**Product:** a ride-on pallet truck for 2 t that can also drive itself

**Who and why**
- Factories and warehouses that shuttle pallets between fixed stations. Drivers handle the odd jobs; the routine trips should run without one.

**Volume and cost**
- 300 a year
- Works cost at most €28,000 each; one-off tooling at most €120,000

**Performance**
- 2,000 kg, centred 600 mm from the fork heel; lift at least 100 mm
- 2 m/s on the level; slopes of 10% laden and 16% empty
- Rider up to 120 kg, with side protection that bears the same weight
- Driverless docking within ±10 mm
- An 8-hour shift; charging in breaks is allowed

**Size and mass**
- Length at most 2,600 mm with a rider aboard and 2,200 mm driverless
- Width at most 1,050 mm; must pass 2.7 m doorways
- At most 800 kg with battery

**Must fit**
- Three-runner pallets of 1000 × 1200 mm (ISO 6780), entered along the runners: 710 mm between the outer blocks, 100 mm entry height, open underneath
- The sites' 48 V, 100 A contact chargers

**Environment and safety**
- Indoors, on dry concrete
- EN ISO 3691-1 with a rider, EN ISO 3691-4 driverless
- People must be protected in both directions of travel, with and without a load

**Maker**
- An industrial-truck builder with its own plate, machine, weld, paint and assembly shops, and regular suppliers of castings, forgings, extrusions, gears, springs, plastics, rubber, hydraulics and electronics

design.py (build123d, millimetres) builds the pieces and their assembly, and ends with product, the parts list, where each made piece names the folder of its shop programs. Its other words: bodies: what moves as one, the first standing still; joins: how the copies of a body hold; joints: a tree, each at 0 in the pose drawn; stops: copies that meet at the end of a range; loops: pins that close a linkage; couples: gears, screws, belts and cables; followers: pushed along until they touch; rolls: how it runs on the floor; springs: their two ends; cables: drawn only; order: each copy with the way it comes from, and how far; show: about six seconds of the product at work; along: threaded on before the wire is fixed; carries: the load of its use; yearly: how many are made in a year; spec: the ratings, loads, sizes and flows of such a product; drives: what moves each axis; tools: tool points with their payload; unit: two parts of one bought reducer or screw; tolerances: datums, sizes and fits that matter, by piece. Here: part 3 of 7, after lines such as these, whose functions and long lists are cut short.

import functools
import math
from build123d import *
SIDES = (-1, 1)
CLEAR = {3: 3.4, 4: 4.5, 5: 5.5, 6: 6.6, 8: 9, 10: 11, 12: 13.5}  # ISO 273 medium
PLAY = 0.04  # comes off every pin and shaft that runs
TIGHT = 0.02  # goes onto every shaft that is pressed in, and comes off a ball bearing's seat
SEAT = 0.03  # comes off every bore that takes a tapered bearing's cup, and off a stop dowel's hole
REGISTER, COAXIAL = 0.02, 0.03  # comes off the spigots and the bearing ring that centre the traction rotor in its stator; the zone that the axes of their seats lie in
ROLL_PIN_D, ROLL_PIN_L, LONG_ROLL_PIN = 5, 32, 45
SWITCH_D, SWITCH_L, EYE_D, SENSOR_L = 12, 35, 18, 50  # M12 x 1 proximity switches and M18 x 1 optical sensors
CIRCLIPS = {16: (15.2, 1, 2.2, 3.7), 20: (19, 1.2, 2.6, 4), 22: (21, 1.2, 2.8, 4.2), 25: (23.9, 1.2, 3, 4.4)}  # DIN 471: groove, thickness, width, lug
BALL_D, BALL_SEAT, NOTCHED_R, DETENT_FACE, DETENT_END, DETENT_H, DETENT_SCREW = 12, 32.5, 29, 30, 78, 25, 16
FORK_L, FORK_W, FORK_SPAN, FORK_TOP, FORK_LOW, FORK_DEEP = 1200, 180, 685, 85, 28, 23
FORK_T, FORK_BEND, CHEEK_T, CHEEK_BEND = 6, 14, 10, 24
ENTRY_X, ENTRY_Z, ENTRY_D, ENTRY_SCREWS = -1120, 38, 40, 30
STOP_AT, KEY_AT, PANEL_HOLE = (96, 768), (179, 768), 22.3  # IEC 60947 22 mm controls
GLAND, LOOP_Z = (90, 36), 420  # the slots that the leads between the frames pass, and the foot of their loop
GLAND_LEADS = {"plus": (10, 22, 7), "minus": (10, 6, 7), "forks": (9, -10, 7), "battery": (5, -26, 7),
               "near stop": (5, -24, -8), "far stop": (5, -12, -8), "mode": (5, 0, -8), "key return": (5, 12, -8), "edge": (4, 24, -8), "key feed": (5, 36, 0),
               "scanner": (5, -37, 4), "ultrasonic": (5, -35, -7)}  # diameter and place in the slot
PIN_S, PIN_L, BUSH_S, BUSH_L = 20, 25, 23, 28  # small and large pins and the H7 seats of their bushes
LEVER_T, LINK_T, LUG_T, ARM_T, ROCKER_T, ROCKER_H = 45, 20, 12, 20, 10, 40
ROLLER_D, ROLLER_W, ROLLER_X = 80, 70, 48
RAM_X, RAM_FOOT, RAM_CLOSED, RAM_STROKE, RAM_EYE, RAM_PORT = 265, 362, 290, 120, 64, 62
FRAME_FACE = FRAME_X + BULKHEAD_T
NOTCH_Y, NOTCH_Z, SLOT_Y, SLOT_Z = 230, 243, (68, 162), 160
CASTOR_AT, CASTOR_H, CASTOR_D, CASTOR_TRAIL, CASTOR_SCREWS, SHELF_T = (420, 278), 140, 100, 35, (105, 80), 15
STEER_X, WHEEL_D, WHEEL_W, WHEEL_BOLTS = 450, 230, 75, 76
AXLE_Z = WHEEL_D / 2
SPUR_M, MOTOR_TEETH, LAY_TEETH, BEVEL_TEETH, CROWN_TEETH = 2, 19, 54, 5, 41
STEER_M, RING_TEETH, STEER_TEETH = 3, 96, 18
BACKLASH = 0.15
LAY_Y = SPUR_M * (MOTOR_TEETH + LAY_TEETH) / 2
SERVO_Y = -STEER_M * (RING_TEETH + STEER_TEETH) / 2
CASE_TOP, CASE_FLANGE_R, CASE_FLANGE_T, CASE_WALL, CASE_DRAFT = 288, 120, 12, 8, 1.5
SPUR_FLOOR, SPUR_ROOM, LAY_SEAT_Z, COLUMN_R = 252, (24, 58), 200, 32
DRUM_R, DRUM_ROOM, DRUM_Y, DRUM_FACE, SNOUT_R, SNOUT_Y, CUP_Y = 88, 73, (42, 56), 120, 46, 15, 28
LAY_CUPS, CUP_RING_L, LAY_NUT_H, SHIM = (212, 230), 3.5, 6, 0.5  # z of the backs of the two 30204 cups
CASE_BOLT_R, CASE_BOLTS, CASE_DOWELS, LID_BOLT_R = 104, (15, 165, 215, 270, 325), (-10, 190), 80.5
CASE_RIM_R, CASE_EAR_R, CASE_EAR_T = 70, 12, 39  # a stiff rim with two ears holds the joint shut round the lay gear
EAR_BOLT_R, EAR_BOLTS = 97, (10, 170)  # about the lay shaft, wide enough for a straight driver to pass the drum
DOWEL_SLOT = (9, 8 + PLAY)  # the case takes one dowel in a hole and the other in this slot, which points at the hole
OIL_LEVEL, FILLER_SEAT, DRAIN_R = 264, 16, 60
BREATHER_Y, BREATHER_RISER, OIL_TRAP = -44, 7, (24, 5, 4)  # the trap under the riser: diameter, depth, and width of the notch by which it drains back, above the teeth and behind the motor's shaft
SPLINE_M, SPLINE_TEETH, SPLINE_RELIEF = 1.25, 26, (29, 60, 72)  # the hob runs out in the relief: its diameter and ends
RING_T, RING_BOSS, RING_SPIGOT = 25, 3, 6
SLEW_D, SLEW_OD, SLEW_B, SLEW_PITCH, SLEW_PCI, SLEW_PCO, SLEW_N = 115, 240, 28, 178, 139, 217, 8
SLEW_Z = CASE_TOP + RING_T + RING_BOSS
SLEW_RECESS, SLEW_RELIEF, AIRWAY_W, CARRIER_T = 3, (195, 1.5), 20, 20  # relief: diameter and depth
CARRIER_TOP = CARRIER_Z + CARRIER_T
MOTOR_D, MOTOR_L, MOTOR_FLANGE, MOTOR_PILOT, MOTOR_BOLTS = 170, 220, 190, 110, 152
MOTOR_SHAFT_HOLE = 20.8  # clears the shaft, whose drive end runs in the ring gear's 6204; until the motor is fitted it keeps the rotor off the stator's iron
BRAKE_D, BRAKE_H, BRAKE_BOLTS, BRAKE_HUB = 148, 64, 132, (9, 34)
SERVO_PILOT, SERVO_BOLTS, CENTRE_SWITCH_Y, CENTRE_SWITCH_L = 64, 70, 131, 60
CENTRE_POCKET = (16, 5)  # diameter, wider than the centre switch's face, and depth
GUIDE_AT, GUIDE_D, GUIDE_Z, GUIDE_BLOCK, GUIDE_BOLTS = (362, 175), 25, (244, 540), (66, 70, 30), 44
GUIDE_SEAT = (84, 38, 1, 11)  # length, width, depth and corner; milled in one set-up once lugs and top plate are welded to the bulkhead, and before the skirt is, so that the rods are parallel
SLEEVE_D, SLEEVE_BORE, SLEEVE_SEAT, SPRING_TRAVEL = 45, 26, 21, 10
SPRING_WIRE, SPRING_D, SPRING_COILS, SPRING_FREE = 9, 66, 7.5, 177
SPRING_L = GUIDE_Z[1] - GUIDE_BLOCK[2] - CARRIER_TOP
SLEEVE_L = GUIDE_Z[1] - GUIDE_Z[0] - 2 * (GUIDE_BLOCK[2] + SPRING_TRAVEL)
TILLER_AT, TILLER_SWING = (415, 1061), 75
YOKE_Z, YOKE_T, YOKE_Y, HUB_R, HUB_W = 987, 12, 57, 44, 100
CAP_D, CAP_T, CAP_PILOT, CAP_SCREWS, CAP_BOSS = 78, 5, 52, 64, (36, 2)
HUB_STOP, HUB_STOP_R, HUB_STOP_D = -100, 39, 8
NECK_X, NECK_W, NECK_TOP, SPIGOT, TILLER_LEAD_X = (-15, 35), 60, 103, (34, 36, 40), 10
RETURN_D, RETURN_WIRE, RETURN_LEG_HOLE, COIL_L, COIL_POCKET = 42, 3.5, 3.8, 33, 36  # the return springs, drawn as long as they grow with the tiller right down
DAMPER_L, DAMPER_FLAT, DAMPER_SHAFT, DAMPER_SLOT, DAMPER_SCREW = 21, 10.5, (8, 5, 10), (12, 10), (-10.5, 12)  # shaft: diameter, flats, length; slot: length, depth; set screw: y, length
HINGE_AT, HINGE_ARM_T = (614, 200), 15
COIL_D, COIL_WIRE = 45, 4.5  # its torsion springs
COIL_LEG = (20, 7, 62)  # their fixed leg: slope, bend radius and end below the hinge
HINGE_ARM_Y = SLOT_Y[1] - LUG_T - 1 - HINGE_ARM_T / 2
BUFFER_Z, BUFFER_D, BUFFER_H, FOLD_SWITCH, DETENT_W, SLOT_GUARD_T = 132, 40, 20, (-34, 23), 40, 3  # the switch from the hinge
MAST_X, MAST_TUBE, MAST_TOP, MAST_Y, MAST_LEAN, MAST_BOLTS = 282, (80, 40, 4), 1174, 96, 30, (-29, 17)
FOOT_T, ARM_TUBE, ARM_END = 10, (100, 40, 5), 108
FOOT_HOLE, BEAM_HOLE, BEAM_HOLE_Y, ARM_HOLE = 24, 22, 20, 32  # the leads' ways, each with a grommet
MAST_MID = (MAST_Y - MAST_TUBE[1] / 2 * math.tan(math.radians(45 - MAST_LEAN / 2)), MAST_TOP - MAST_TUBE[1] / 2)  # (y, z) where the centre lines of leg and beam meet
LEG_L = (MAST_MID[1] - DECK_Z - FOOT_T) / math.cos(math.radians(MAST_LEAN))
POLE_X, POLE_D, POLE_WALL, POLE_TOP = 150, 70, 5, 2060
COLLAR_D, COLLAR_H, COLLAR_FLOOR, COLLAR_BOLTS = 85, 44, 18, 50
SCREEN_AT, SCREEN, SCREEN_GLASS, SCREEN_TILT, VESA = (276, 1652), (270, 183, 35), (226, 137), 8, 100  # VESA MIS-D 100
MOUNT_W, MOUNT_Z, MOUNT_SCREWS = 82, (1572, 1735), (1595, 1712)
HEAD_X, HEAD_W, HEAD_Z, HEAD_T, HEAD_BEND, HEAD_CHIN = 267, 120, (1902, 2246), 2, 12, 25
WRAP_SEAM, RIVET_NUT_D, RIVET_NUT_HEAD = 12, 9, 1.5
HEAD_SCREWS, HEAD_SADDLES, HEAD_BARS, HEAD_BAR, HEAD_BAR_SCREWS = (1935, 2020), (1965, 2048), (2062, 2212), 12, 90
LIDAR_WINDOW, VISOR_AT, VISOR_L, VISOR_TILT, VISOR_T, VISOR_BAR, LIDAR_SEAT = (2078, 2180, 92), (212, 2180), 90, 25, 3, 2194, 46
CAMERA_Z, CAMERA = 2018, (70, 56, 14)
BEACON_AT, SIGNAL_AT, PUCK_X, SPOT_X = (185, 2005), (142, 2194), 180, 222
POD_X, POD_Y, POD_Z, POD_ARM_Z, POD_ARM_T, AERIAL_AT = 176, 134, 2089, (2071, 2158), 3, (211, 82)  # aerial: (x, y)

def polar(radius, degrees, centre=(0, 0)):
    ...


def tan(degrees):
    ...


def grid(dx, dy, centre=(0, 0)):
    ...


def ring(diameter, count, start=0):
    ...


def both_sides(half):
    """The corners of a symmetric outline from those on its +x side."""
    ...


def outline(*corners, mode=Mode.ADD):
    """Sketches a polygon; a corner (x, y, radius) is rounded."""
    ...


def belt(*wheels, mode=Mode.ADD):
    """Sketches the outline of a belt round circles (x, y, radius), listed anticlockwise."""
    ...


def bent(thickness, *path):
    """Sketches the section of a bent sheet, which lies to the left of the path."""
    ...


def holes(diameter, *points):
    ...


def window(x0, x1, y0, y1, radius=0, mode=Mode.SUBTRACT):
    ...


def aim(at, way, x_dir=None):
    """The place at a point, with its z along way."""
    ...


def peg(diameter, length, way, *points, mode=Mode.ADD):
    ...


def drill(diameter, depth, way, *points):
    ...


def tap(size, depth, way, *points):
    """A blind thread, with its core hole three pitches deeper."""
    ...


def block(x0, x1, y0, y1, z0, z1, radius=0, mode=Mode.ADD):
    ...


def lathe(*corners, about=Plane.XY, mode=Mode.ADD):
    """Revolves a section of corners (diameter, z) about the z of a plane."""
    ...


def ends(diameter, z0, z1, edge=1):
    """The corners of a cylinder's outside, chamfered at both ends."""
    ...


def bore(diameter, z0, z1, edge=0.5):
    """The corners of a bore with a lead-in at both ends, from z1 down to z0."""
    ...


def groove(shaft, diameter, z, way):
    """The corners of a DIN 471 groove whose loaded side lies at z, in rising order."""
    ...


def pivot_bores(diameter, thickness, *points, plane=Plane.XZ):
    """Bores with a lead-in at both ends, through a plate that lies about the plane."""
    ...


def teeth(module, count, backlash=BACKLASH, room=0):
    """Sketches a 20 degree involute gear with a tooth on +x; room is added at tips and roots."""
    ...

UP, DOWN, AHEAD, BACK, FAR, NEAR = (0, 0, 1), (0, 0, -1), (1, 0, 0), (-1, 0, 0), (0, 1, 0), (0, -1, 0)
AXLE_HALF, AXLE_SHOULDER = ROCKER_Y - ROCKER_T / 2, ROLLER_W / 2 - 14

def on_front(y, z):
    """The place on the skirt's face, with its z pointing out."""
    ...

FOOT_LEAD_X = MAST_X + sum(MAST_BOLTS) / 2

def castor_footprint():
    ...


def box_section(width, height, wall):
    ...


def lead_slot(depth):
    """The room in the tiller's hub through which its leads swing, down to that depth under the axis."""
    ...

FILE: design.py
def tiller_blank():
    """The tiller's arm as cast."""
    flanks = [[polar(s * HUB_STOP_D / 2, a + 90, polar(r, a)) for r in (30, 60)] for s, a in ((-1, HUB_STOP), (1, HUB_STOP + TILLER_SWING))]
    with BuildPart() as arm:
        with BuildSketch(Plane.XZ):
            Circle(HUB_R)
            outline((0, -20), (50, -20, 3), (50, 20, 60), (NECK_X[1], 65, 90), (NECK_X[1], NECK_TOP), (NECK_X[0], NECK_TOP), (NECK_X[0], 52, 30), (-36, 24))
            with BuildSketch(mode=Mode.SUBTRACT):  # the stop pins run in this gap
                outline(*flanks[0], polar(80, HUB_STOP + TILLER_SWING / 2), *reversed(flanks[1]))
                Circle(HUB_STOP_R - HUB_STOP_D / 2 - 1, mode=Mode.SUBTRACT)
        extrude(amount=HUB_W / 2, both=True)
        with BuildSketch(Plane.YZ):
            outline(*both_sides([(HUB_W / 2, -50), (HUB_W / 2, 36, 40), (NECK_W / 2, 70, 50), (NECK_W / 2, NECK_TOP)]))
        extrude(amount=60, both=True, mode=Mode.INTERSECT)
        block(TILLER_LEAD_X - SPIGOT[0] / 2, TILLER_LEAD_X + SPIGOT[0] / 2, -SPIGOT[1] / 2, SPIGOT[1] / 2, NECK_TOP, NECK_TOP + SPIGOT[2])
        for s in SIDES:
            with BuildSketch(Plane.XZ.offset(s * HUB_W / 2)):
                Circle(CAP_PILOT / 2 + 1)
                holes(34, (0, 0))
            extrude(amount=-s * COIL_POCKET, mode=Mode.SUBTRACT)
        drill(BUSH_S - 3, HUB_W, FAR, (0, -HUB_W / 2, 0))
        add(lead_slot(HUB_W), mode=Mode.SUBTRACT)
    return arm.part


def make_tiller_arm():
    with BuildPart() as arm:
        add(tiller_blank())
        drill(BUSH_S, HUB_W, FAR, (0, -HUB_W / 2, 0))
        drill(RETURN_LEG_HOLE, HUB_W - 2 * COIL_POCKET, FAR, (0, COIL_POCKET - HUB_W / 2, RETURN_D / 2))  # the springs' legs
        drill(4, HUB_R - DAMPER_FLAT, AHEAD, (-HUB_R, DAMPER_SCREW[0], 0))  # the damper's set screw
        drill(CLEAR[4], HUB_R - DAMPER_FLAT - DAMPER_SCREW[1], AHEAD, (-HUB_R, DAMPER_SCREW[0], 0))
        drill(14, 200, DOWN, (TILLER_LEAD_X, 0, NECK_TOP + SPIGOT[2]))
        drill(6, 12, BACK, (TILLER_LEAD_X + SPIGOT[0] / 2, 0, NECK_TOP + 18))
    return arm.part


# ---------------------------------------------------------------- pole, screen mount and sensor head

def make_mast_leg():
    with BuildPart() as leg:
        with BuildSketch(Plane.XY.offset(-30)):
            box_section(*MAST_TUBE)
        extrude(amount=LEG_L + 60)
        split(bisect_by=Plane((0, 0, 0), z_dir=(0, -tan(MAST_LEAN), 1)))
        split(bisect_by=Plane((0, 0, LEG_L), z_dir=(0, -tan(45 - MAST_LEAN / 2), -1)))
    return leg.part


def make_mast_beam():
    with BuildPart() as beam:
        with BuildSketch():
            box_section(*MAST_TUBE)
        extrude(amount=MAST_Y + 10, both=True)
        for s in SIDES:
            split(bisect_by=Plane((0, 0, s * MAST_MID[0]), z_dir=(0, tan(45 - MAST_LEAN / 2), -s)))
        drill(BEAM_HOLE, 8, AHEAD, *((-MAST_TUBE[0] / 2, 0, s * BEAM_HOLE_Y) for s in SIDES))
    return beam.part


def make_mast_foot():
    with BuildPart() as foot:
        with BuildSketch():
            RectangleRounded(MAST_TUBE[0], 50, 5)
            holes(10, *((dx, 0) for dx in MAST_BOLTS))
            holes(FOOT_HOLE + 4, (FOOT_LEAD_X - MAST_X, 0))
        extrude(amount=FOOT_T)
    return foot.part


def make_pole_arm():
    with BuildPart() as arm:
        with BuildSketch(Plane.YZ.offset(ARM_END)):
            box_section(*ARM_TUBE)
        extrude(amount=MAST_X - MAST_TUBE[0] / 2 - ARM_END)
        drill(CLEAR[8], ARM_TUBE[1], UP, *((POLE_X + x, y, -ARM_TUBE[1] / 2) for x, y in ring(COLLAR_BOLTS, 4, 45)))
        drill(15, 8, UP, *((POLE_X + x, y, -ARM_TUBE[1] / 2) for x, y in ring(COLLAR_BOLTS, 4, 45)))  # the screws' heads pass the lower wall
        drill(ARM_HOLE, 8, DOWN, (POLE_X, 0, ARM_TUBE[1] / 2))
    return arm.part


def make_arm_cap():  # pulls out, so that both turns of the leads can be reached
    width, height, wall = ARM_TUBE
    with BuildPart() as cap:
        with BuildSketch(Plane.YZ):
            RectangleRounded(width, height, 2 * wall)
        extrude(amount=-3)
        with BuildSketch(Plane.YZ):
            box_section(width - 2 * wall + 0.06, height - 2 * wall + 0.06, wall / 2)
        extrude(amount=12)
    return cap.part


def make_pole_collar():
    with BuildPart() as collar:
        lathe(*ends(COLLAR_D, 0, COLLAR_H)[:2], (COLLAR_D, COLLAR_H - 12), (POLE_D + 9, COLLAR_H), *bore(POLE_D + 0.2, 0, COLLAR_H)[:2], (POLE_D + 0.2, COLLAR_FLOOR), (ARM_HOLE + 4, COLLAR_FLOOR), *bore(ARM_HOLE + 4, 0, COLLAR_FLOOR)[2:])
        drill(8, COLLAR_FLOOR, UP, *((x, y, 0) for x, y in ring(COLLAR_BOLTS, 4, 45)))
    return collar.part


POLE_FOOT, POLE_BACK = MAST_TOP + COLLAR_FLOOR, POLE_X - POLE_D / 2 - RIVET_NUT_HEAD


def make_pole():
    with BuildPart() as pole:
        with BuildSketch():
            Circle(POLE_D / 2)
            holes(POLE_D - 2 * POLE_WALL, (0, 0))
        extrude(amount=POLE_TOP - POLE_FOOT)
        drill(RIVET_NUT_D, 10, AHEAD, *((-POLE_D / 2, 0, z - POLE_FOOT) for z in MOUNT_SCREWS + HEAD_SCREWS))
        drill(20, 10, BACK, (POLE_D / 2, 0, SCREEN_AT[1] - POLE_FOOT))
    return pole.part


SCREEN_PLACE = aim((SCREEN_AT[0], 0, SCREEN_AT[1]), (1, 0, tan(SCREEN_TILT)), FAR)  # the middle of its face


def wrap(side, width, reach, z0, z1, bend):
    """Half of a U of sheet that lies round the back of the pole and opens toward +x; the halves are welded at the back."""
    x = POLE_BACK - HEAD_T
    with BuildSketch(Plane.XY.offset(z0)) as section:
        bent(HEAD_T, *[(reach, side * width / 2), (x, side * width / 2, bend + HEAD_T), (x, WRAP_SEAM)][::side])
    extrude(section.sketch, amount=z1 - z0, dir=UP)


def make_screen_cheek(side):
    with BuildPart() as mount:
        wrap(side, MOUNT_W, SCREEN_AT[0], *MOUNT_Z, 3)
        split(bisect_by=Plane(SCREEN_PLACE).offset(-SCREEN[2] - 3), keep=Keep.BOTTOM)
        drill(CLEAR[6], HEAD_T, BACK, *((POLE_BACK, 0, z) for z in MOUNT_SCREWS))
    return mount.part


def make_screen_plate():
    with BuildPart() as plate:
        with BuildSketch():
            RectangleRounded(VESA + 24, 176, 6)
            holes(CLEAR[4], *grid(VESA, VESA))
            holes(30, (0, 0))
        extrude(amount=3)
    return plate.part


def chin_z(x):
    return HEAD_Z[0] + (x - POLE_BACK - HEAD_BEND) * tan(HEAD_CHIN)


HEAD_PATH = [(POLE_X + POLE_D / 2 + 4, chin_z(POLE_X + POLE_D / 2 + 4)), (HEAD_X, chin_z(HEAD_X), 26), (HEAD_X, HEAD_Z[1], 14), (POLE_BACK, HEAD_Z[1])]
HEAD_IN = HEAD_W / 2 - HEAD_T


def make_head_side(side):
    with BuildPart() as body:
        wrap(side, HEAD_W, HEAD_X, *HEAD_Z, HEAD_BEND)
        with BuildSketch(Plane.XZ):
            outline((0, HEAD_Z[0]), (POLE_BACK + HEAD_BEND, HEAD_Z[0]), *HEAD_PATH[1:3], (0, HEAD_Z[1]))
            holes(PANEL_HOLE, BEACON_AT)
            holes(12.2, SIGNAL_AT)
            holes(14, (POD_X, POD_ARM_Z[1] + 12))
            with Locations((166, 2212)), GridLocations(9, 0, 2, 1):
                SlotOverall(30, 4, rotation=90, mode=Mode.SUBTRACT)
        extrude(amount=HEAD_W, both=True, mode=Mode.INTERSECT)
        drill(CLEAR[6], HEAD_T, BACK, *((POLE_BACK, 0, z) for z in HEAD_SCREWS))
    return body.part


def make_head_face():
    with BuildPart() as face:
        with BuildSketch(Plane.XZ):
            bent(HEAD_T, *HEAD_PATH)
        extrude(amount=HEAD_IN - 0.3, both=True)
        with BuildSketch():
            window(POLE_BACK + 0.3, HEAD_X + 20, 0.3 - HEAD_IN, HEAD_IN - 0.3, HEAD_BEND, Mode.ADD)
        extrude(amount=HEAD_Z[1], mode=Mode.INTERSECT)
        with BuildSketch(Plane.YZ.offset(HEAD_X)):
            window(-LIDAR_WINDOW[2] / 2, LIDAR_WINDOW[2] / 2, *LIDAR_WINDOW[:2], 4, Mode.ADD)
            window(-CAMERA[0] / 2 - 0.5, CAMERA[0] / 2 + 0.5, CAMERA_Z - CAMERA[1] / 2 - 0.5, CAMERA_Z + CAMERA[1] / 2 + 0.5, 4, Mode.ADD)
            with Locations(*((s * HEAD_BAR_SCREWS / 2, z) for s in SIDES for z in (*HEAD_BARS, CAMERA_Z))):
                Circle(CLEAR[4] / 2)
        extrude(amount=-HEAD_T, mode=Mode.SUBTRACT)
        drill(16.2, HEAD_T, DOWN, (PUCK_X, 0, HEAD_Z[1]))
        with Locations(SPOT_PLACE):
            Cylinder(PANEL_HOLE / 2, 4 * HEAD_T, mode=Mode.SUBTRACT)
    return face.part


SPOT_PLACE = aim((SPOT_X, 0, chin_z(SPOT_X)), (tan(HEAD_CHIN), 0, -1))


def make_head_saddle():
    with BuildPart() as saddle:
        with BuildSketch():
            window(POLE_X - 20, POLE_X + POLE_D / 2 + 14, -HEAD_IN, HEAD_IN, mode=Mode.ADD)
            holes(POLE_D + 0.3, (POLE_X, 0))
        extrude(amount=3)
    return saddle.part


def make_head_bar():
    with BuildPart() as bar:
        with BuildSketch(Plane.XZ):
            Rectangle(HEAD_BAR, HEAD_BAR)
        extrude(amount=HEAD_IN, both=True)
        drill(4, HEAD_BAR, BACK, *((HEAD_BAR / 2, s * HEAD_BAR_SCREWS / 2, 0) for s in SIDES))
    return bar.part


LIDAR_PLACE = aim((polar(LIDAR_SEAT, -VISOR_TILT, VISOR_AT)[0], 0, polar(LIDAR_SEAT, -VISOR_TILT, VISOR_AT)[1]), (-tan(VISOR_TILT), 0, -1), FAR)  # under the visor


def make_lidar_visor():
    with BuildPart() as visor:
        with BuildSketch(Plane.XZ):
            bent(VISOR_T, (VISOR_AT[0], VISOR_BAR + 8), (*VISOR_AT, 4 + VISOR_T), polar(VISOR_L, -VISOR_TILT, VISOR_AT))
        extrude(amount=HEAD_BAR_SCREWS / 2 + 8, both=True)
        with BuildSketch(Plane(LIDAR_PLACE).offset(-VISOR_T)):  # narrows to pass the window
            for s in SIDES:
                outline((s * 42, -22), (s * 70, -22), (s * 70, 70), (s * 10, 70), (s * 10, VISOR_L - LIDAR_SEAT), (s * 42, VISOR_L - LIDAR_SEAT, 16))
            with Locations((-24, 0), (24, 0)):
                Circle(CLEAR[4] / 2)
        extrude(amount=VISOR_T, mode=Mode.SUBTRACT)
        drill(CLEAR[4], VISOR_T, AHEAD, *((VISOR_AT[0], s * HEAD_BAR_SCREWS / 2, VISOR_BAR) for s in SIDES))
    return visor.part


def make_pod_arm():
    root, r = HEAD_W / 2, 2 * POD_ARM_T
    with BuildPart() as arm:
        with BuildSketch(Plane.YZ):
            bent(POD_ARM_T, (POD_Y, POD_ARM_Z[0]), (POD_Y, POD_ARM_Z[1], r), (root, POD_ARM_Z[1], r), (root, POD_ARM_Z[1] - 45))
        extrude(amount=45, both=True)
        with BuildSketch():
            outline(*both_sides([(45, root), (45, AERIAL_AT[1] + 10), (18, POD_Y - 14), (18, POD_Y)]))
            holes(8.5, *((s * (AERIAL_AT[0] - POD_X), AERIAL_AT[1]) for s in SIDES))
        extrude(amount=POD_ARM_Z[1], mode=Mode.INTERSECT)
        drill(12.2, POD_ARM_T, NEAR, (0, POD_Y, POD_Z))
    return arm.part


# ---------------------------------------------------------------- drive and steering unit, about the steering axis

WHEEL_AXIS = Plane((0, 0, AXLE_Z), x_dir=AHEAD, z_dir=FAR)  # its z is the product's y
LAY_AXIS = Plane((0, LAY_Y, 0))
HUB_Y, CROWN_Y = (2, 14), (CUP_Y + 18.25 + SHIM, 108)
FILLER_AT, BREATHER_AT = (0, LAY_Y + SPUR_ROOM[1] + CASE_WALL - 1, OIL_LEVEL + 4), (0, BREATHER_Y, SLEW_Z + RING_SPIGOT)
SPOT_FACE_D, SPOT_FACE_OUT = 80, 29  # the side cutter that seats a bolt's head, and how far outside the bolt its axis stops
SPUR_Z = (SPUR_FLOOR + 6, SPUR_FLOOR + 28)
LAY_CONES = (LAY_CUPS[0] - 15.25, LAY_CUPS[0] - 1.25), (LAY_CUPS[1] + 1.25, LAY_CUPS[1] + 15.25)
LAY_CLIP_Z, LAY_GROOVE, CAGE_D, CAGE_ROOM = LAY_CUPS[1] + 12 + CUP_RING_L, (49.5, 1.85), 43, 6  # DIN 472 47 x 1.75; the room that a 30204's cage needs
LID_LEAD = 1.5  # the O-ring's lead-in, at 30 degrees


def flange_seats(out=0):
    """Where the heads of the flange's bolts sit, or the points so far outside them."""
    return [(*polar(CASE_BOLT_R + out, a), CASE_TOP - CASE_FLANGE_T + 1) for a in CASE_BOLTS]


def ear_seats(out=0):
    """Where the heads of the ears' bolts sit, or the points so far outside them."""
    return [(*polar(EAR_BOLT_R + out, a, (0, LAY_Y)), CASE_TOP - CASE_EAR_T + 1) for a in EAR_BOLTS]


def case_seats(out=0):
    return flange_seats(out) + ear_seats(out)


def case_blank(stock=0):
    """The gear case's outside, parted on the plane of its two axes; stock is left on the faces that are machined."""
    flange, drum, lean = CASE_TOP - CASE_FLANGE_T, SPUR_FLOOR - 12, tan(CASE_DRAFT)
    top = [(130, CASE_TOP + stock), (0, CASE_TOP + stock + 130 * lean * bool(stock))]
    with BuildPart() as disc:
        peg(2 * CASE_FLANGE_R, 3 * CASE_FLANGE_T, UP, (0, 0, flange - CASE_FLANGE_T))
        with BuildSketch(Plane.XZ):  # draft on both faces
            outline(*both_sides([(0, flange - 130 * lean), (130, flange), *top]))
        extrude(amount=200, both=True, mode=Mode.INTERSECT)
    with BuildPart() as ears:
        with BuildSketch(Plane.XY.offset(drum)):
            for x, y, _ in ear_seats():
                belt((0, LAY_Y, CASE_RIM_R), (x, y, CASE_EAR_R))
        extrude(amount=CASE_TOP + CASE_FLANGE_T - drum)
        with BuildSketch(Plane.XZ):
            outline(*both_sides([(0, CASE_TOP - CASE_EAR_T - 130 * lean), (130, CASE_TOP - CASE_EAR_T), *top]))
        extrude(amount=200, both=True, mode=Mode.INTERSECT)
    with BuildPart() as case:
        with BuildSketch(Plane.XY.offset(drum - 4)):
            belt((0, 0, SPUR_ROOM[0] + CASE_WALL), (0, LAY_Y, SPUR_ROOM[1] + CASE_WALL))
        extrude(amount=CASE_TOP + CASE_FLANGE_T - drum)
        with BuildSketch(Plane.XZ):
            outline(*both_sides([(0, drum - 3), (130, drum - 3 + 130 * lean), *top]))
        extrude(amount=200, both=True, mode=Mode.INTERSECT)
        add(disc.part)
        add(ears.part)
        lathe((0, AXLE_Z + DRUM_ROOM), (2 * COLUMN_R, AXLE_Z + DRUM_ROOM), (2 * COLUMN_R, drum + 2), (0, drum + 2), about=LAY_AXIS)
        for radius, y0, y1, over in ((SNOUT_R, SNOUT_Y, DRUM_Y[1], 0), (DRUM_R, DRUM_Y[0], DRUM_FACE + stock, DRUM_R * lean * bool(stock))):  # snout and drum
            with BuildPart() as barrel:
                peg(2 * radius, y1 - y0 + 10, FAR, (0, y0 - 5, AXLE_Z))
                with BuildSketch():
                    outline(*both_sides([(0, y0), (radius + 1, y0 + radius * lean), (radius + 1, y1), (0, y1 + over)]))
                extrude(amount=CASE_TOP, mode=Mode.INTERSECT)
    return case.part


def case_room(stock=0, prints=0):
    """The gear case's inside; the core leaves stock in the seats and stands out in its prints."""
    with BuildPart() as room:
        with BuildSketch(Plane.XY.offset(SPUR_FLOOR)):
            belt((0, 0, SPUR_ROOM[0]), (0, LAY_Y, SPUR_ROOM[1]))
        extrude(amount=CASE_TOP + 1 + prints - SPUR_FLOOR)
        seat, cage = 47 - SEAT - 2 * stock, CAGE_D - 2 * stock  # 30204 cups
        lathe((0, AXLE_Z + 50), (37, AXLE_Z + 50), (37, LAY_SEAT_Z - CAGE_ROOM), (cage, LAY_SEAT_Z - CAGE_ROOM + stock), (cage, LAY_SEAT_Z), (seat, LAY_SEAT_Z + stock), (seat, SPUR_FLOOR + 1), (0, SPUR_FLOOR + 1), about=LAY_AXIS)
        seal, cup, spigot, start = 62 - 2 * stock, 72 - SEAT - 2 * stock, 2 * (DRUM_ROOM - stock), SNOUT_Y - 2 - prints  # 45 x 62 x 7 seal, 30207 cup
        lathe((0, start), (seal, start), (seal, CUP_Y + stock), (cup, CUP_Y + stock), (cup, DRUM_Y[1]), (2 * DRUM_ROOM - 12, DRUM_Y[1]), (2 * DRUM_ROOM, DRUM_Y[1] + 3),
              (2 * DRUM_ROOM, DRUM_FACE - 20), (spigot, DRUM_FACE - 16), (spigot, DRUM_FACE + 1 + prints), (0, DRUM_FACE + 1 + prints), about=WHEEL_AXIS)
    return room.part


def make_gear_case():
    with BuildPart() as case:
        add(case_blank())
        add(case_room(), mode=Mode.SUBTRACT)
        drill(*LAY_GROOVE, UP, (0, LAY_Y, LAY_CLIP_Z))
        lathe((0, DRUM_FACE - LID_LEAD / tan(30)), (2 * DRUM_ROOM, DRUM_FACE - LID_LEAD / tan(30)), (2 * (DRUM_ROOM + LID_LEAD), DRUM_FACE), (0, DRUM_FACE), about=WHEEL_AXIS, mode=Mode.SUBTRACT)
        drill(CLEAR[10], CASE_EAR_T, UP, *case_seats())
        drill(SPOT_FACE_D, 8, DOWN, *case_seats(SPOT_FACE_OUT))  # seats for the bolts' heads
        drill(8, CASE_FLANGE_T + 5, DOWN, (*polar(CASE_BOLT_R, CASE_DOWELS[0]), CASE_TOP))
        with BuildSketch(Plane.XY.offset(CASE_TOP)), Locations(polar(CASE_BOLT_R, CASE_DOWELS[1])):
            SlotOverall(*DOWEL_SLOT)
        extrude(amount=-CASE_FLANGE_T - 5, mode=Mode.SUBTRACT)
        tap(6, 14, NEAR, *((x, DRUM_FACE, AXLE_Z + z) for x, z in ring(2 * LID_BOLT_R, 6)))
        drill(FILLER_SEAT, CASE_WALL, FAR, FILLER_AT)
        drill(10, CASE_WALL, NEAR, FILLER_AT)
        with BuildSketch(Plane.XY.offset(CASE_TOP)):
            with Locations((0, BREATHER_Y)):
                Circle(OIL_TRAP[0] / 2)
            window(-OIL_TRAP[2] / 2, OIL_TRAP[2] / 2, BREATHER_Y, 0, mode=Mode.ADD)
        extrude(amount=-OIL_TRAP[1], mode=Mode.SUBTRACT)
    return case.part


def make_case_lid():
    spigot, groove, cup = 2 * DRUM_ROOM - 2 * PLAY, 2 * DRUM_ROOM - 4.6, CROWN_Y[1] + 16.25 + SHIM - DRUM_FACE  # 140 x 3 O-ring, 30205 cup
    with BuildPart() as lid:
        lathe(*ends(spigot, -12, 0)[:2], (spigot, -8), (groove, -8), (groove, -4), (spigot, -4), (spigot, 0), (2 * DRUM_R, 0), *ends(2 * DRUM_R, 0, 8)[2:], (76, 8), (62, 24), (0, 24),
              (0, 19), (44, 19), (44, cup), (52 - SEAT, cup), *bore(52 - SEAT, -12, 0)[2:])
        drill(CLEAR[6], 8, UP, *((x, y, 0) for x, y in ring(2 * LID_BOLT_R, 6)))
        drill(10, 20, UP, (0, DRAIN_R, -12))  # drain plug
    return lid.part


SEAL_LAND = (45, HUB_Y[1], CUP_Y + 1.25)  # diameter and ends; its inner end is the 30207 cone's shoulder
HUB_CONE_SEAT = (35 + TIGHT, SEAL_LAND[2], CROWN_Y[0] - SHIM - 1)  # 30207, m6
CROWN_SEAT = (35, CROWN_Y[0] - SHIM, CROWN_Y[1] - 1)
LID_CONE_SEAT = (25 + TIGHT / 2, CROWN_SEAT[2], 122)  # 30205, k6
SHAFT_SEATS = (SEAL_LAND, HUB_CONE_SEAT, CROWN_SEAT, LID_CONE_SEAT)
WHEEL_PILOT = (50 - PLAY, -8, HUB_Y[0])


def make_wheel_shaft():
    (relief, start, spline), end = SPLINE_RELIEF, CROWN_SEAT[2]
    with BuildPart() as shaft:
        lathe((0, WHEEL_PILOT[1]), *ends(*WHEEL_PILOT)[:2], WHEEL_PILOT[::2], *ends(96, *HUB_Y), SEAL_LAND[:2], *ends(*SEAL_LAND)[2:], HUB_CONE_SEAT[:2], HUB_CONE_SEAT[::2],
              CROWN_SEAT[:2], *ends(*CROWN_SEAT)[2:], LID_CONE_SEAT[:2], *ends(*LID_CONE_SEAT)[2:], (0, LID_CONE_SEAT[2]))
        lathe((relief, start), (40, start), (40, end), (relief, end), mode=Mode.SUBTRACT)
        with BuildSketch(Plane.XY.offset(spline)):  # involute spline, as DIN 5480 35 x 1.25 x 26 but with the shop's 20 degree hob
            teeth(SPLINE_M, SPLINE_TEETH)
        extrude(amount=end - spline)
        drill(10, HUB_Y[1] - HUB_Y[0], UP, *((x, y, HUB_Y[0]) for x, y in ring(WHEEL_BOLTS, 5)))
        tap(10, 20, DOWN, (0, 0, LID_CONE_SEAT[2]))
    return shaft.part


MOTOR_BORE, LAY_BORE, SERVO_BORE = (16, 5, 2.3), (20, 6, 2.8), (22, 6, 2.8)  # shaft, and width and depth of the DIN 6885 keyway


def spur(module, count, z0, z1, shaft, key, keyway, hub=0):
    """A gear with a DIN 6885 keyway on +x; hub is the length of a collar under it."""
    with BuildPart() as gear:
        with BuildSketch(Plane.XY.offset(z0)):
            teeth(module, count)
        extrude(amount=z1 - z0)
        if hub:
            peg(shaft + 10, hub, DOWN, (0, 0, z0))
        lathe((0, z1), *bore(shaft, z0 - hub, z1), (0, z0 - hub), mode=Mode.SUBTRACT)
        block(0, shaft / 2 + keyway, -key / 2, key / 2, z0 - hub, z1, mode=Mode.SUBTRACT)
    return gear.part


def make_motor_pinion():
    return spur(SPUR_M, MOTOR_TEETH, 0, 24, *MOTOR_BORE)


def make_lay_gear():
    return spur(SPUR_M, LAY_TEETH, 0, SPUR_Z[1] - SPUR_Z[0], *LAY_BORE, SPUR_Z[0] - LAY_CONES[1][1])


def make_steering_pinion():
    return spur(STEER_M, STEER_TEETH, 0, RING_T - 1, *SERVO_BORE)


def make_ring_gear():
    top = RING_T + RING_BOSS
    with BuildPart() as gear:
        with BuildSketch():
            teeth(STEER_M, RING_TEETH)
        extrude(amount=RING_T)
        lathe((0, RING_T), (160, RING_T), (160, top), (SLEW_D - REGISTER, top), *ends(SLEW_D - REGISTER, 0, top + RING_SPIGOT)[2:], (0, top + RING_SPIGOT))
        lathe((0, top + RING_SPIGOT), *bore(47 - TIGHT, 0, top + RING_SPIGOT)[:2], (47 - TIGHT, top - 8), (42, top - 8), *bore(42, 0, top)[2:], (0, 0), mode=Mode.SUBTRACT)  # seats of the 6204 and the 20 x 42 x 7 seal
        drill(CLEAR[8], top, UP, *((x, y, 0) for x, y in ring(SLEW_PCI, SLEW_N)))
        drill(14, 9, UP, *((x, y, 0) for x, y in ring(SLEW_PCI, SLEW_N)))
        drill(10, RING_T, UP, *((*polar(CASE_BOLT_R, a), 0) for a in CASE_BOLTS))
        tap(10, 15, UP, *((x, y, 0) for x, y, _ in ear_seats()))  # blind, since the centre switch passes over them
        drill(8, RING_T, UP, *((*polar(CASE_BOLT_R, a), 0) for a in CASE_DOWELS))
        drill(*CENTRE_POCKET, DOWN, (0, CENTRE_SWITCH_Y, RING_T))  # the centre switch sees this pocket
        drill(BREATHER_RISER, top + RING_SPIGOT, UP, (0, BREATHER_Y, 0))
        drill(8, 10, DOWN, (0, BREATHER_Y, top + RING_SPIGOT))
    return gear.part


def spacer(outside, inside, length):
    with BuildPart() as sleeve:
        lathe(*ends(outside, 0, length, 0.3), *bore(inside, 0, length, 0.3))
    return sleeve.part


def make_cone_spacer():  # lapped to length at assembly, which sets the bearings' preload
    return spacer(27, 20.2, LAY_CONES[1][0] - LAY_CONES[0][1])


def make_cup_spacer():
    return spacer(46.8, 40, LAY_CUPS[1] - LAY_CUPS[0])


def make_cup_ring():  # keeps the circlip clear of the cage
    with BuildPart() as collar:
        lathe((46.8, 0), *ends(46.8, 0, CUP_RING_L, 0.3)[2:], *bore(CAGE_D, 0, CUP_RING_L, 0.3)[:2], (CAGE_D, 0))
    return collar.part


def make_carrier():
    x, y = GUIDE_AT[0] - STEER_X, GUIDE_AT[1]
    with BuildPart() as plate:
        with BuildSketch():
            outline((x - 36, SERVO_Y - 50, 30), (50, SERVO_Y - 50, 12), (50, -160, 40), (128, -70, 70), (128, 70, 70), (50, 160, 40), (-56, y + 42, 30), (x - 36, y + 42, 30))
            holes(MOTOR_PILOT, (0, 0))  # H7, centres the stator; cut in one set-up with the recess, after welding
            holes(SERVO_PILOT + 0.2, (0, SERVO_Y))
            holes(SLEEVE_D + 0.4, (x, -y), (x, y))
            holes(8, *ring(SLEW_PCO, SLEW_N, 180 / SLEW_N))
            holes(10, *grid(MOTOR_BOLTS, MOTOR_BOLTS))
            holes(6, *grid(SERVO_BOLTS, SERVO_BOLTS, (0, SERVO_Y)))
            holes(SWITCH_D, (0, CENTRE_SWITCH_Y))
        extrude(amount=CARRIER_T)
        drill(SLEW_OD, SLEW_RECESS, UP, (0, 0, 0))  # H7, centres the slewing bearing's outer ring
        with BuildSketch():  # clears its turning ring, and airs the breather in its bore
            Circle(SLEW_RELIEF[0] / 2)
            window(0, SLEW_OD, -AIRWAY_W / 2, AIRWAY_W / 2, mode=Mode.ADD)
        extrude(amount=SLEW_RECESS + SLEW_RELIEF[1], mode=Mode.SUBTRACT)
    return plate.part


def make_guide_sleeve():
    with BuildPart() as sleeve:
        lathe(*ends(SLEEVE_D, 0, SLEEVE_L, 0.5), *bore(BUSH_L, 0, SLEEVE_L)[:2], (BUSH_L, SLEEVE_L - SLEEVE_SEAT), (SLEEVE_BORE, SLEEVE_L - SLEEVE_SEAT), (SLEEVE_BORE, SLEEVE_SEAT), (BUSH_L, SLEEVE_SEAT), *bore(BUSH_L, 0, SLEEVE_L)[2:])
    return sleeve.part


def make_guide_rod():
    with BuildPart() as rod:
        lathe((0, 0), *ends(GUIDE_D - PLAY, 0, GUIDE_Z[1] - GUIDE_Z[0]), (0, GUIDE_Z[1] - GUIDE_Z[0]))
        drill(ROLL_PIN_D, 2 * GUIDE_D, AHEAD, (-GUIDE_D, 0, GUIDE_BLOCK[2] / 2))
    return rod.part

def make_guide_block():
    length, width, height = GUIDE_BLOCK
    back = FRAME_FACE - GUIDE_SEAT[2] - GUIDE_AT[0]
    with BuildPart() as guide:
        block(back, back + length, -width / 2, width / 2, -height / 2, height / 2)
        pivot_bores(GUIDE_D, height, (0, 0), plane=Plane.XY)
        drill(CLEAR[12], length, AHEAD, *((back, s * GUIDE_BOLTS / 2, 0) for s in SIDES))
        drill(ROLL_PIN_D, length, AHEAD, (back, 0, 0))
    return guide.part


def make_drive_spring():
    with BuildPart() as spring:
        with BuildSketch():
            Circle(SPRING_D / 2)
            holes(SPRING_D - 2 * SPRING_WIRE, (0, 0))
        extrude(amount=SPRING_L)
    return spring.part


# ---------------------------------------------------------------- standard parts

def tube_part(outside, inside, z0, z1, edge=0.3):
    with BuildPart() as part:
        lathe(*ends(outside, z0, z1, edge), *(bore(inside, z0, z1, edge) if inside else ((0, z1), (0, z0))))
    return part.part


def hexagon(flats, z0, z1, mode=Mode.ADD):
    with BuildSketch(Plane.XY.offset(z0), mode=Mode.PRIVATE) as section:
        RegularPolygon(flats / 2, 6, major_radius=False)
    extrude(section.sketch, amount=z1 - z0, dir=UP, mode=mode)


@functools.cache
def screw(kind, size, length):
    """ISO 4762 "cap", ISO 7380 "button", ISO 10642 "sunk" or ISO 4026 "set"."""
    cap, key = {3: (5.5, 2.5), 4: (7, 3), 5: (8.5, 4), 6: (10, 5), 8: (13, 6), 10: (16, 8), 12: (18, 10), 16: (24, 14)}[size]
    tip = [(0, -length), (size - 1.2, -length), (size, 0.6 - length)]
    with BuildPart() as part:
        if kind == "cap":
            lathe(*tip, (size, 0), (cap, 0), (cap, 0.9 * size), (cap - 0.2 * size, size), (0, size))
            hexagon(key, 0.45 * size, size, Mode.SUBTRACT)
        elif kind == "button":
            head, high = {4: 7.6, 5: 9.5, 6: 10.5}[size], 0.55 * size
            lathe(*tip, (size, 0), (head, 0), (head, 0.15 * high), (0.85 * head, 0.55 * high), (0.5 * head, high), (0, high))
            hexagon(0.62 * size, 0.4 * high, high, Mode.SUBTRACT)
        elif kind == "sunk":
            lathe(*tip, (size, -0.62 * size), (2.24 * size, 0), (0, 0))
            hexagon(0.62 * size, -0.44 * size, 0, Mode.SUBTRACT)
        else:
            lathe(*tip, (size, 0), (0, 0))
            hexagon(size / 2, -0.39 * size, 0, Mode.SUBTRACT)
    return part.part


@functools.cache
def nut(size, flats, height):
    with BuildPart() as part:
        hexagon(flats, 0, height)
        drill(size, height, UP, (0, 0, 0))
    return part.part


@functools.cache
def bush(shaft, seat, length):
    return tube_part(seat, shaft, -length / 2, length / 2)


@functools.cache
def ball_bearing(inside, outside, width):
    """Inner and outer ring."""
    return tube_part(inside + 8.6, inside, 0, width), tube_part(outside, inside + 8.8, 0, width)


@functools.cache
def taper_bearing(inside, outside, width, cone, cup):
    """Cone with its rollers, and cup; the cup's back lies on z = 0."""
    small, large = outside - 13, outside - 6
    with BuildPart() as inner:
        lathe((inside, width - cone), (small - 2, width - cone), (small + (large - small) * 2.5 / cup - 0.1, 2.5), (large - 0.1, cup), (inside + 12, width), (inside, width))
    with BuildPart() as outer:
        lathe((small, 0), *ends(outside, 0, cup, 0.5), (large, cup))
    return inner.part, outer.part


def make_o_ring():
    with BuildPart() as seal:
        Torus(DRUM_ROOM - 1.15, 1.5)
    return seal.part


@functools.cache
def roll_pin(diameter, length):
    """ISO 8752, about the origin."""
    return tube_part(diameter, 0.6 * diameter, -length / 2, length / 2)


def circlip(shaft):
    """DIN 471, standing on z = 0."""
    seat, thickness, width, lug_height = CIRCLIPS[shaft]
    with BuildPart() as clip:
        with BuildSketch():
            with Locations((0, 0.2 * width)):
                Circle(seat / 2 + 0.8 * width)
            window(-5.8, 5.8, -seat / 2 - lug_height, 0, mode=Mode.ADD)
            Circle(seat / 2 + lug_height, mode=Mode.INTERSECT)
            holes(seat, (0, 0))
            window(-1.8, 1.8, -shaft, 0)
            holes(1.7, *((s * 3.6, 2.4 - seat / 2 - lug_height) for s in SIDES))
        extrude(amount=thickness)
    return clip.part


def make_bore_circlip():
    """DIN 472 47 x 1.75."""
    r = LAY_GROOVE[0] / 2
    with BuildPart() as clip:
        with BuildSketch():
            Circle(r)
            holes(2 * r - 7, (0, -0.9))
            window(-9, 9, -r, 6.4 - r, mode=Mode.ADD)
            Circle(r, mode=Mode.INTERSECT)
            window(-3.65, 3.65, -r - 1, 0)
            holes(2.5, *((s * 6.2, 4.4 - r) for s in SIDES))
        extrude(amount=1.75)
    return clip.part


def shim(inside, outside, thickness=SHIM):
    with BuildPart() as washer:
        with BuildSketch():
            Circle(outside / 2)
            holes(inside, (0, 0))
        extrude(amount=thickness)
    return washer.part


def make_lay_nut():
    with BuildPart() as locknut:
        with BuildSketch():
            Circle(16)
            holes(20, (0, 0))
            with PolarLocations(16, 4):
                Rectangle(4, 4, mode=Mode.SUBTRACT)
        extrude(amount=LAY_NUT_H)
    return locknut.part


def make_rivet_nut():  # drawn before it is set
    with BuildPart() as rivet:
        lathe((7.2, RIVET_NUT_HEAD), (13, RIVET_NUT_HEAD), (13, 0), (RIVET_NUT_D, 0), (RIVET_NUT_D, -16.5), (6, -16.5), (6, -10), (7.2, -10))
    return rivet.part


def shaft_seal(shaft, seat):
    with BuildPart() as seal:
        lathe((shaft, 0), (seat, 0), (seat, 7), (seat - 4, 7), (seat - 4, 2), (shaft + 4, 2), (shaft + 4, 6), (shaft, 6))
    return seal.part


def make_oil_plug():
    with BuildPart() as plug:
        lathe((0, -8), (10, -8), (10, 0), (14, 0), (14, 3), (0, 3))
        hexagon(5, -2, 3, Mode.SUBTRACT)
    return plug.part


def make_tiller_spring():
    with BuildPart() as spring:
        lathe(*ends(RETURN_D + RETURN_WIRE, 2, COIL_L + 2), *bore(RETURN_D - RETURN_WIRE, 2, COIL_L + 2, 1))
        peg(RETURN_WIRE - 0.1, COIL_POCKET + 15, UP, (RETURN_D / 2, 0, -7))
    return spring.part


def make_tiller_damper():
    with BuildPart() as body:
        lathe((0, -DAMPER_L), *ends(BUSH_S - 0.1, -DAMPER_L, 0, 0.5), (DAMPER_SHAFT[0] + 0.1, 0), (DAMPER_SHAFT[0] + 0.1, -3), (14.1, -3), (14.1, 3 - DAMPER_L), (0, 3 - DAMPER_L))
        block(-BUSH_S, -DAMPER_FLAT, -BUSH_S, BUSH_S, -DAMPER_L, 0, mode=Mode.SUBTRACT)  # its set screw bears on this flat
    return body.part


def make_damper_shaft():
    d, flats, length = DAMPER_SHAFT
    with BuildPart() as shaft:
        lathe((0, 3.1 - DAMPER_L), (14, 3.1 - DAMPER_L), (14, -3.1), (d, -3.1), *ends(d, 0, length, 0.5)[2:], (0, length))
        with BuildSketch(Plane.XY.offset(1)):
            for s in SIDES:
                window(s * (flats - 2 * PLAY) / 2, s * d, -d, d, mode=Mode.ADD)
        extrude(amount=length, mode=Mode.SUBTRACT)
    return shaft.part


def platform_spring(side):
    """Wound on the sleeve: one leg is hooked into the arm, the other leaves the coil underneath and is cranked down onto the skirt's face, so that lowering the platform winds it up."""
    y0, y1, r = side * (SLOT_Y[0] + LUG_T + 1), side * (HINGE_ARM_Y - HINGE_ARM_T / 2 - 1), COIL_D / 2
    slope, bend, drop = COIL_LEG
    wire, leg_y, root = COIL_WIRE - 0.2, y0 + side * 3, polar(r, -90 - slope)
    foot = on_front(leg_y, 0).position.X + wire / 2 - HINGE_AT[0]
    with BuildPart() as spring:
        lathe(*ends(COIL_D + COIL_WIRE, 0, abs(y1 - y0)), *bore(COIL_D - COIL_WIRE, 0, abs(y1 - y0), 1), about=Plane((0, y0, 0), z_dir=(0, side, 0)))
        peg(wire, 16, (0, side, 0), (polar(r, -45)[0], y1 - side * 4, polar(r, -45)[1]))
        with BuildLine(Plane.XZ.offset(-leg_y)) as leg:
            FilletPolyline(root, (foot, root[1] - (foot - root[0]) * tan(slope)), (foot, -drop), radius=bend)
        with BuildSketch(Plane(leg.line @ 0, x_dir=FAR, z_dir=leg.line % 0)):
            Circle(wire / 2)
        sweep(path=leg.line)
    return spring.part


@functools.cache
def grommet(hole, panel):
    with BuildPart() as ring_of_rubber:
        lathe((hole - 2, 1.5), (hole + 3, 1.5), (hole + 3, 0), (hole, 0), (hole, -panel), (hole + 3, -panel), (hole + 3, -panel - 1.5), (hole - 2, -panel - 1.5))
    return ring_of_rubber.part


def gland(panel):
    with BuildPart() as insert:
        for grow, z0, z1 in ((0, -panel, 0), (3, 0, 2), (3, -panel - 2, -panel)):
            with BuildSketch(Plane.XY.offset(z0)):
                SlotOverall(GLAND[0] + grow, GLAND[1] + grow)
                for d, x, y in GLAND_LEADS.values():
                    holes(d, (x, y))
            extrude(amount=z1 - z0)
    return insert.part


def make_pole_bush():
    with BuildPart() as plug:
        lathe((48, -12), *ends(POLE_D - 2 * POLE_WALL + 0.06, -12, 0)[:2], (POLE_D - 2 * POLE_WALL + 0.06, 0), (POLE_D - 1, 0), (POLE_D - 1, 2), (54, 2), (48, -1))
    return plug.part


def make_buffer():
    with BuildPart() as buffer:
        lathe((0, -10), (8, -10), (8, 0), (BUFFER_D, 0), (BUFFER_D, BUFFER_H - 1), (BUFFER_D - 2, BUFFER_H), (0, BUFFER_H))
    return buffer.part


def make_detent_ball():
    with BuildPart() as ball:
        Sphere(BALL_D / 2)
    return ball.part


# ---------------------------------------------------------------- bought wheels, drives and hydraulics

def make_load_roller():
    half, seat = ROLLER_W / 2, 47 - TIGHT
    with BuildPart() as roller:
        lathe(*ends(ROLLER_D, -half, half, 3), (seat, half), (seat, AXLE_SHOULDER), (42, AXLE_SHOULDER), (42, -AXLE_SHOULDER), (seat, -AXLE_SHOULDER), (seat, -half))
    return roller.part


def make_entry_fork():
    top = FORK_TOP - FORK_T - ENTRY_Z
    with BuildPart() as fork:
        block(-14, 14, -30, 30, -8, top)
        block(-15, 15, -26, 26, -9, top - 10, mode=Mode.SUBTRACT)
        peg(10, 52, FAR, (0, -26, 0))
        drill(5, 10, DOWN, *((0, s * ENTRY_SCREWS / 2, top) for s in SIDES))
    return fork.part


def make_castor_plate():
    with BuildPart() as plate:
        with BuildSketch():
            castor_footprint()
        extrude(amount=-8)
        lathe((0, -8), (60, -8), (60, -12), (66, -15), (60, -18), (60, -22), (0, -22))
    return plate.part


def make_castor_fork():
    z = CASTOR_D / 2 - CASTOR_H
    with BuildPart() as fork:
        with BuildSketch(Plane.XZ):
            outline((32, -26), (-34, -26), (-CASTOR_TRAIL - 18, z - 16, 14), (-CASTOR_TRAIL + 14, z - 16, 14))
        extrude(amount=31, both=True)
        block(-100, 100, -25, 25, -CASTOR_H, -33, mode=Mode.SUBTRACT)
        lathe((0, -28), (84, -28), (84, -8.2), (60.2, -8.2), (60.2, -12), (66.2, -15), (60.2, -18), (60.2, -22.1), (0, -22.1))
        peg(15, 62, FAR, (-CASTOR_TRAIL, -31, z))
    return fork.part


def make_wheel_centre():
    half = WHEEL_W / 2
    with BuildPart() as centre:
        lathe((50, -8), (150, -8), (166, -half), (184, -half), (184, half), (168, half), (160, HUB_Y[0]), (50, HUB_Y[0]))
        drill(CLEAR[10], 10, UP, *((x, y, -8) for x, y in ring(WHEEL_BOLTS, 5)))
    return centre.part


def make_wheel_tyre():
    with BuildPart() as tyre:
        lathe((184, -WHEEL_W / 2), *ends(WHEEL_D, -WHEEL_W / 2, WHEEL_W / 2, 5), (184, WHEEL_W / 2))
    return tyre.part


def make_crown_wheel():
    with BuildPart() as crown:
        lathe(*bore(35, *CROWN_Y)[2:], (50, CROWN_Y[0]), (50, 88), (94, 88), (96, LAY_Y + 8.3), (140, LAY_Y + 11.8), (140, 98), (60, 104), (44, CROWN_Y[1]),
              (SPLINE_RELIEF[0], CROWN_Y[1]), SPLINE_RELIEF[::2], (35, SPLINE_RELIEF[2]))
        with BuildSketch(Plane.XY.offset(SPLINE_RELIEF[2])):
            teeth(SPLINE_M, SPLINE_TEETH, BACKLASH - PLAY, 0.15)
        extrude(amount=CROWN_Y[1], mode=Mode.SUBTRACT)
    return crown.part


def make_bevel_pinion():
    collar, top = LAY_CONES[0][0] - SHIM, SPUR_Z[1] + LAY_NUT_H + 0.5
    with BuildPart() as pinion:
        lathe((0, AXLE_Z + 48), (16, AXLE_Z + 48), (23, AXLE_Z + 70), (23, AXLE_Z + 73), (27, AXLE_Z + 73), (27, collar), (20 + TIGHT / 2, collar), (20 + TIGHT / 2, LAY_CONES[1][1] - 1), (20, LAY_CONES[1][1]),
              *ends(20, 0, top, 0.5)[2:], (0, top))
        keyed(20, 6, SPUR_Z[0], SPUR_Z[0] + 18)
    return pinion.part


def make_shaft_key(width, length):
    with BuildPart() as key:
        block(0, width, -width / 2, width / 2, 0, length)
    return key.part


def keyed(shaft, width, z0, z1):
    """Cuts the seat of a square key on +x."""
    block(shaft / 2 - 0.6 * width, shaft, -width / 2, width / 2, z0, z1, mode=Mode.SUBTRACT)


def make_slew_outer():
    p, c = SLEW_PITCH, SLEW_B / 2
    with BuildPart() as race:
        lathe((p + 0.5, 0), *ends(SLEW_OD - REGISTER, 0, SLEW_B), (p + 0.5, SLEW_B), (p + 0.5, c + 8), (p + 16.2, c), (p + 0.5, c - 8))
        drill(CLEAR[8], SLEW_B, UP, *((x, y, 0) for x, y in ring(SLEW_PCO, SLEW_N, 180 / SLEW_N)))
        drill(14, 9, UP, *((x, y, 0) for x, y in ring(SLEW_PCO, SLEW_N, 180 / SLEW_N)))
    return race.part


def make_slew_inner():
    p, c = SLEW_PITCH, SLEW_B / 2
    with BuildPart() as race:
        lathe((SLEW_D, 0), (p - 0.5, 0), (p - 0.5, c - 8), (p + 16, c), (p - 0.5, c + 8), (p - 0.5, SLEW_B), (SLEW_D, SLEW_B))
        drill(8, SLEW_B, UP, *((x, y, 0) for x, y in ring(SLEW_PCI, SLEW_N)))
    return race.part


def make_traction_stator():
    spigot = MOTOR_PILOT - REGISTER  # g6
    with BuildPart() as motor:
        with BuildSketch():
            RectangleRounded(MOTOR_FLANGE, MOTOR_FLANGE, 22)
            holes(CLEAR[10], *grid(MOTOR_BOLTS, MOTOR_BOLTS))
        extrude(amount=12)
        fins = [(d, 30 + 16 * k + dz) for k in range(10) for d, dz in ((MOTOR_D - 12, 0), (MOTOR_D - 12, 10), (MOTOR_D, 11), (MOTOR_D, 15))]
        lathe((0, -5), *ends(spigot, -5, 0)[:2], (spigot, 12), (MOTOR_D, 12), (MOTOR_D, 29), *fins, *ends(MOTOR_D, 0, MOTOR_L, 4)[2:], (0, MOTOR_L))
        block(-40, 40, -118, -70, MOTOR_L - 50, MOTOR_L - 2, 4)  # terminal box
        drill(MOTOR_SHAFT_HOLE, MOTOR_L + 5, UP, (0, 0, -5))
        drill(97, MOTOR_L - 60, UP, (0, 0, 30))
        drill(25.1, 30, DOWN, (0, 0, MOTOR_L))  # the motor's own ball bearing at the brake end
        drill(6, 20, DOWN, *((x, y, MOTOR_L) for x, y in ring(BRAKE_BOLTS, 3)))
    return motor.part


ROTOR_END = SPUR_Z[0] - 1 - CARRIER_TOP
ROTOR_SEAT = SLEW_Z + RING_SPIGOT - CARRIER_TOP


def make_traction_rotor():
    low, high, (hub, clip) = 16 - PLAY, 20 - PLAY, (MOTOR_L + z for z in BRAKE_HUB)
    with BuildPart() as rotor:
        lathe((0, ROTOR_END - 2.5), *ends(low, ROTOR_END - 2.5, 0, 0.3)[:2], *groove(16, low, ROTOR_END, -1), (low, ROTOR_END + 24), (20, ROTOR_END + 24), (20, ROTOR_SEAT), (26, ROTOR_SEAT), (26, -8), (20, -8), (20, 31),
              (96, 31), (96, MOTOR_L - 31), (25, MOTOR_L - 31), (25, hub), (high, hub), *groove(20, high, clip, 1), *ends(high, 0, clip + 4, 0.5)[2:], (0, clip + 4))
        keyed(16, 5, ROTOR_END + 3, ROTOR_END + 21)
        keyed(20, 6, hub + 3, hub + 21)
    return rotor.part


def make_brake_magnet():
    low, high = BRAKE_HUB[0] - 0.2, BRAKE_HUB[0] + 10.2
    with BuildPart() as brake:
        lathe((46, 0), *ends(BRAKE_D, 0, BRAKE_H, 1.5), (46, BRAKE_H), (46, high), (118, high), (118, low), (46, low))
        drill(CLEAR[6], BRAKE_H, UP, *((x, y, 0) for x, y in ring(BRAKE_BOLTS, 3)))
    return brake.part


def make_brake_disc():
    low, high = BRAKE_HUB
    with BuildPart() as disc:
        lathe((20, low), (115, low), (115, low + 10), (42, low + 10), (42, high), (20, high))
        block(0, 12.8, -3, 3, low, high, mode=Mode.SUBTRACT)
    return disc.part


SERVO_END = CASE_TOP + 1 - CARRIER_TOP


def make_steering_servo():
    with BuildPart() as servo:
        with BuildSketch():
            RectangleRounded(88, 88, 8)
            holes(CLEAR[6], *grid(SERVO_BOLTS, SERVO_BOLTS))
        extrude(amount=12)
        lathe((0, -42), *ends(SERVO_PILOT, -42, 0)[:2], (SERVO_PILOT, 12), *ends(80, 12, 76, 2), (0, 76))
        block(-30, 30, -30, 30, 74, 160, 5)
        drill(26.1, 60, UP, (0, 0, -42))
        drill(60, 40, UP, (0, 0, 18))
    return servo.part


def make_steering_output():
    d, shoulder = 22 - PLAY, SERVO_END + RING_T - 1
    with BuildPart() as output:
        lathe((0, SERVO_END - 3.5), *ends(d, SERVO_END - 3.5, 0, 0.5)[:2], *groove(22, d, SERVO_END, -1), (d, shoulder), (26, shoulder), (26, 18.1), (59, 18.1), (59, 57.9), (0, 57.9))
        keyed(22, 6, SERVO_END + 3, SERVO_END + 21)
    return output.part


def make_ram_barrel():
    top = RAM_CLOSED - 38
    with BuildPart() as barrel:
        peg(46, RAM_EYE, FAR, (0, -RAM_EYE / 2, 0))
        lathe((0, 16), *ends(60, 16, top, 2), (0, top))
        peg(26, 40, AHEAD, (0, 0, RAM_PORT))  # G3/8 port with its elbow
        peg(18, 76, AHEAD, (0, 0, RAM_PORT))
        peg(20, 36, UP, (76, 0, RAM_PORT - 10))
        lathe((0, 44), (50, 44), (50, 44 + 40 + RAM_STROKE), (30, 44 + 40 + RAM_STROKE), (30, top), (0, top), mode=Mode.SUBTRACT)
        drill(PIN_L, RAM_EYE, FAR, (0, -RAM_EYE / 2, 0))
    return barrel.part


def make_ram_rod():
    with BuildPart() as rod:
        lathe((0, 44), (49.9, 44), (49.9, 84), (29.95, 84), (29.95, RAM_CLOSED - 16), (0, RAM_CLOSED - 16))
        peg(46, RAM_EYE, FAR, (0, -RAM_EYE / 2, RAM_CLOSED))
        drill(PIN_L, RAM_EYE, FAR, (0, -RAM_EYE / 2, RAM_CLOSED))
    return rod.part
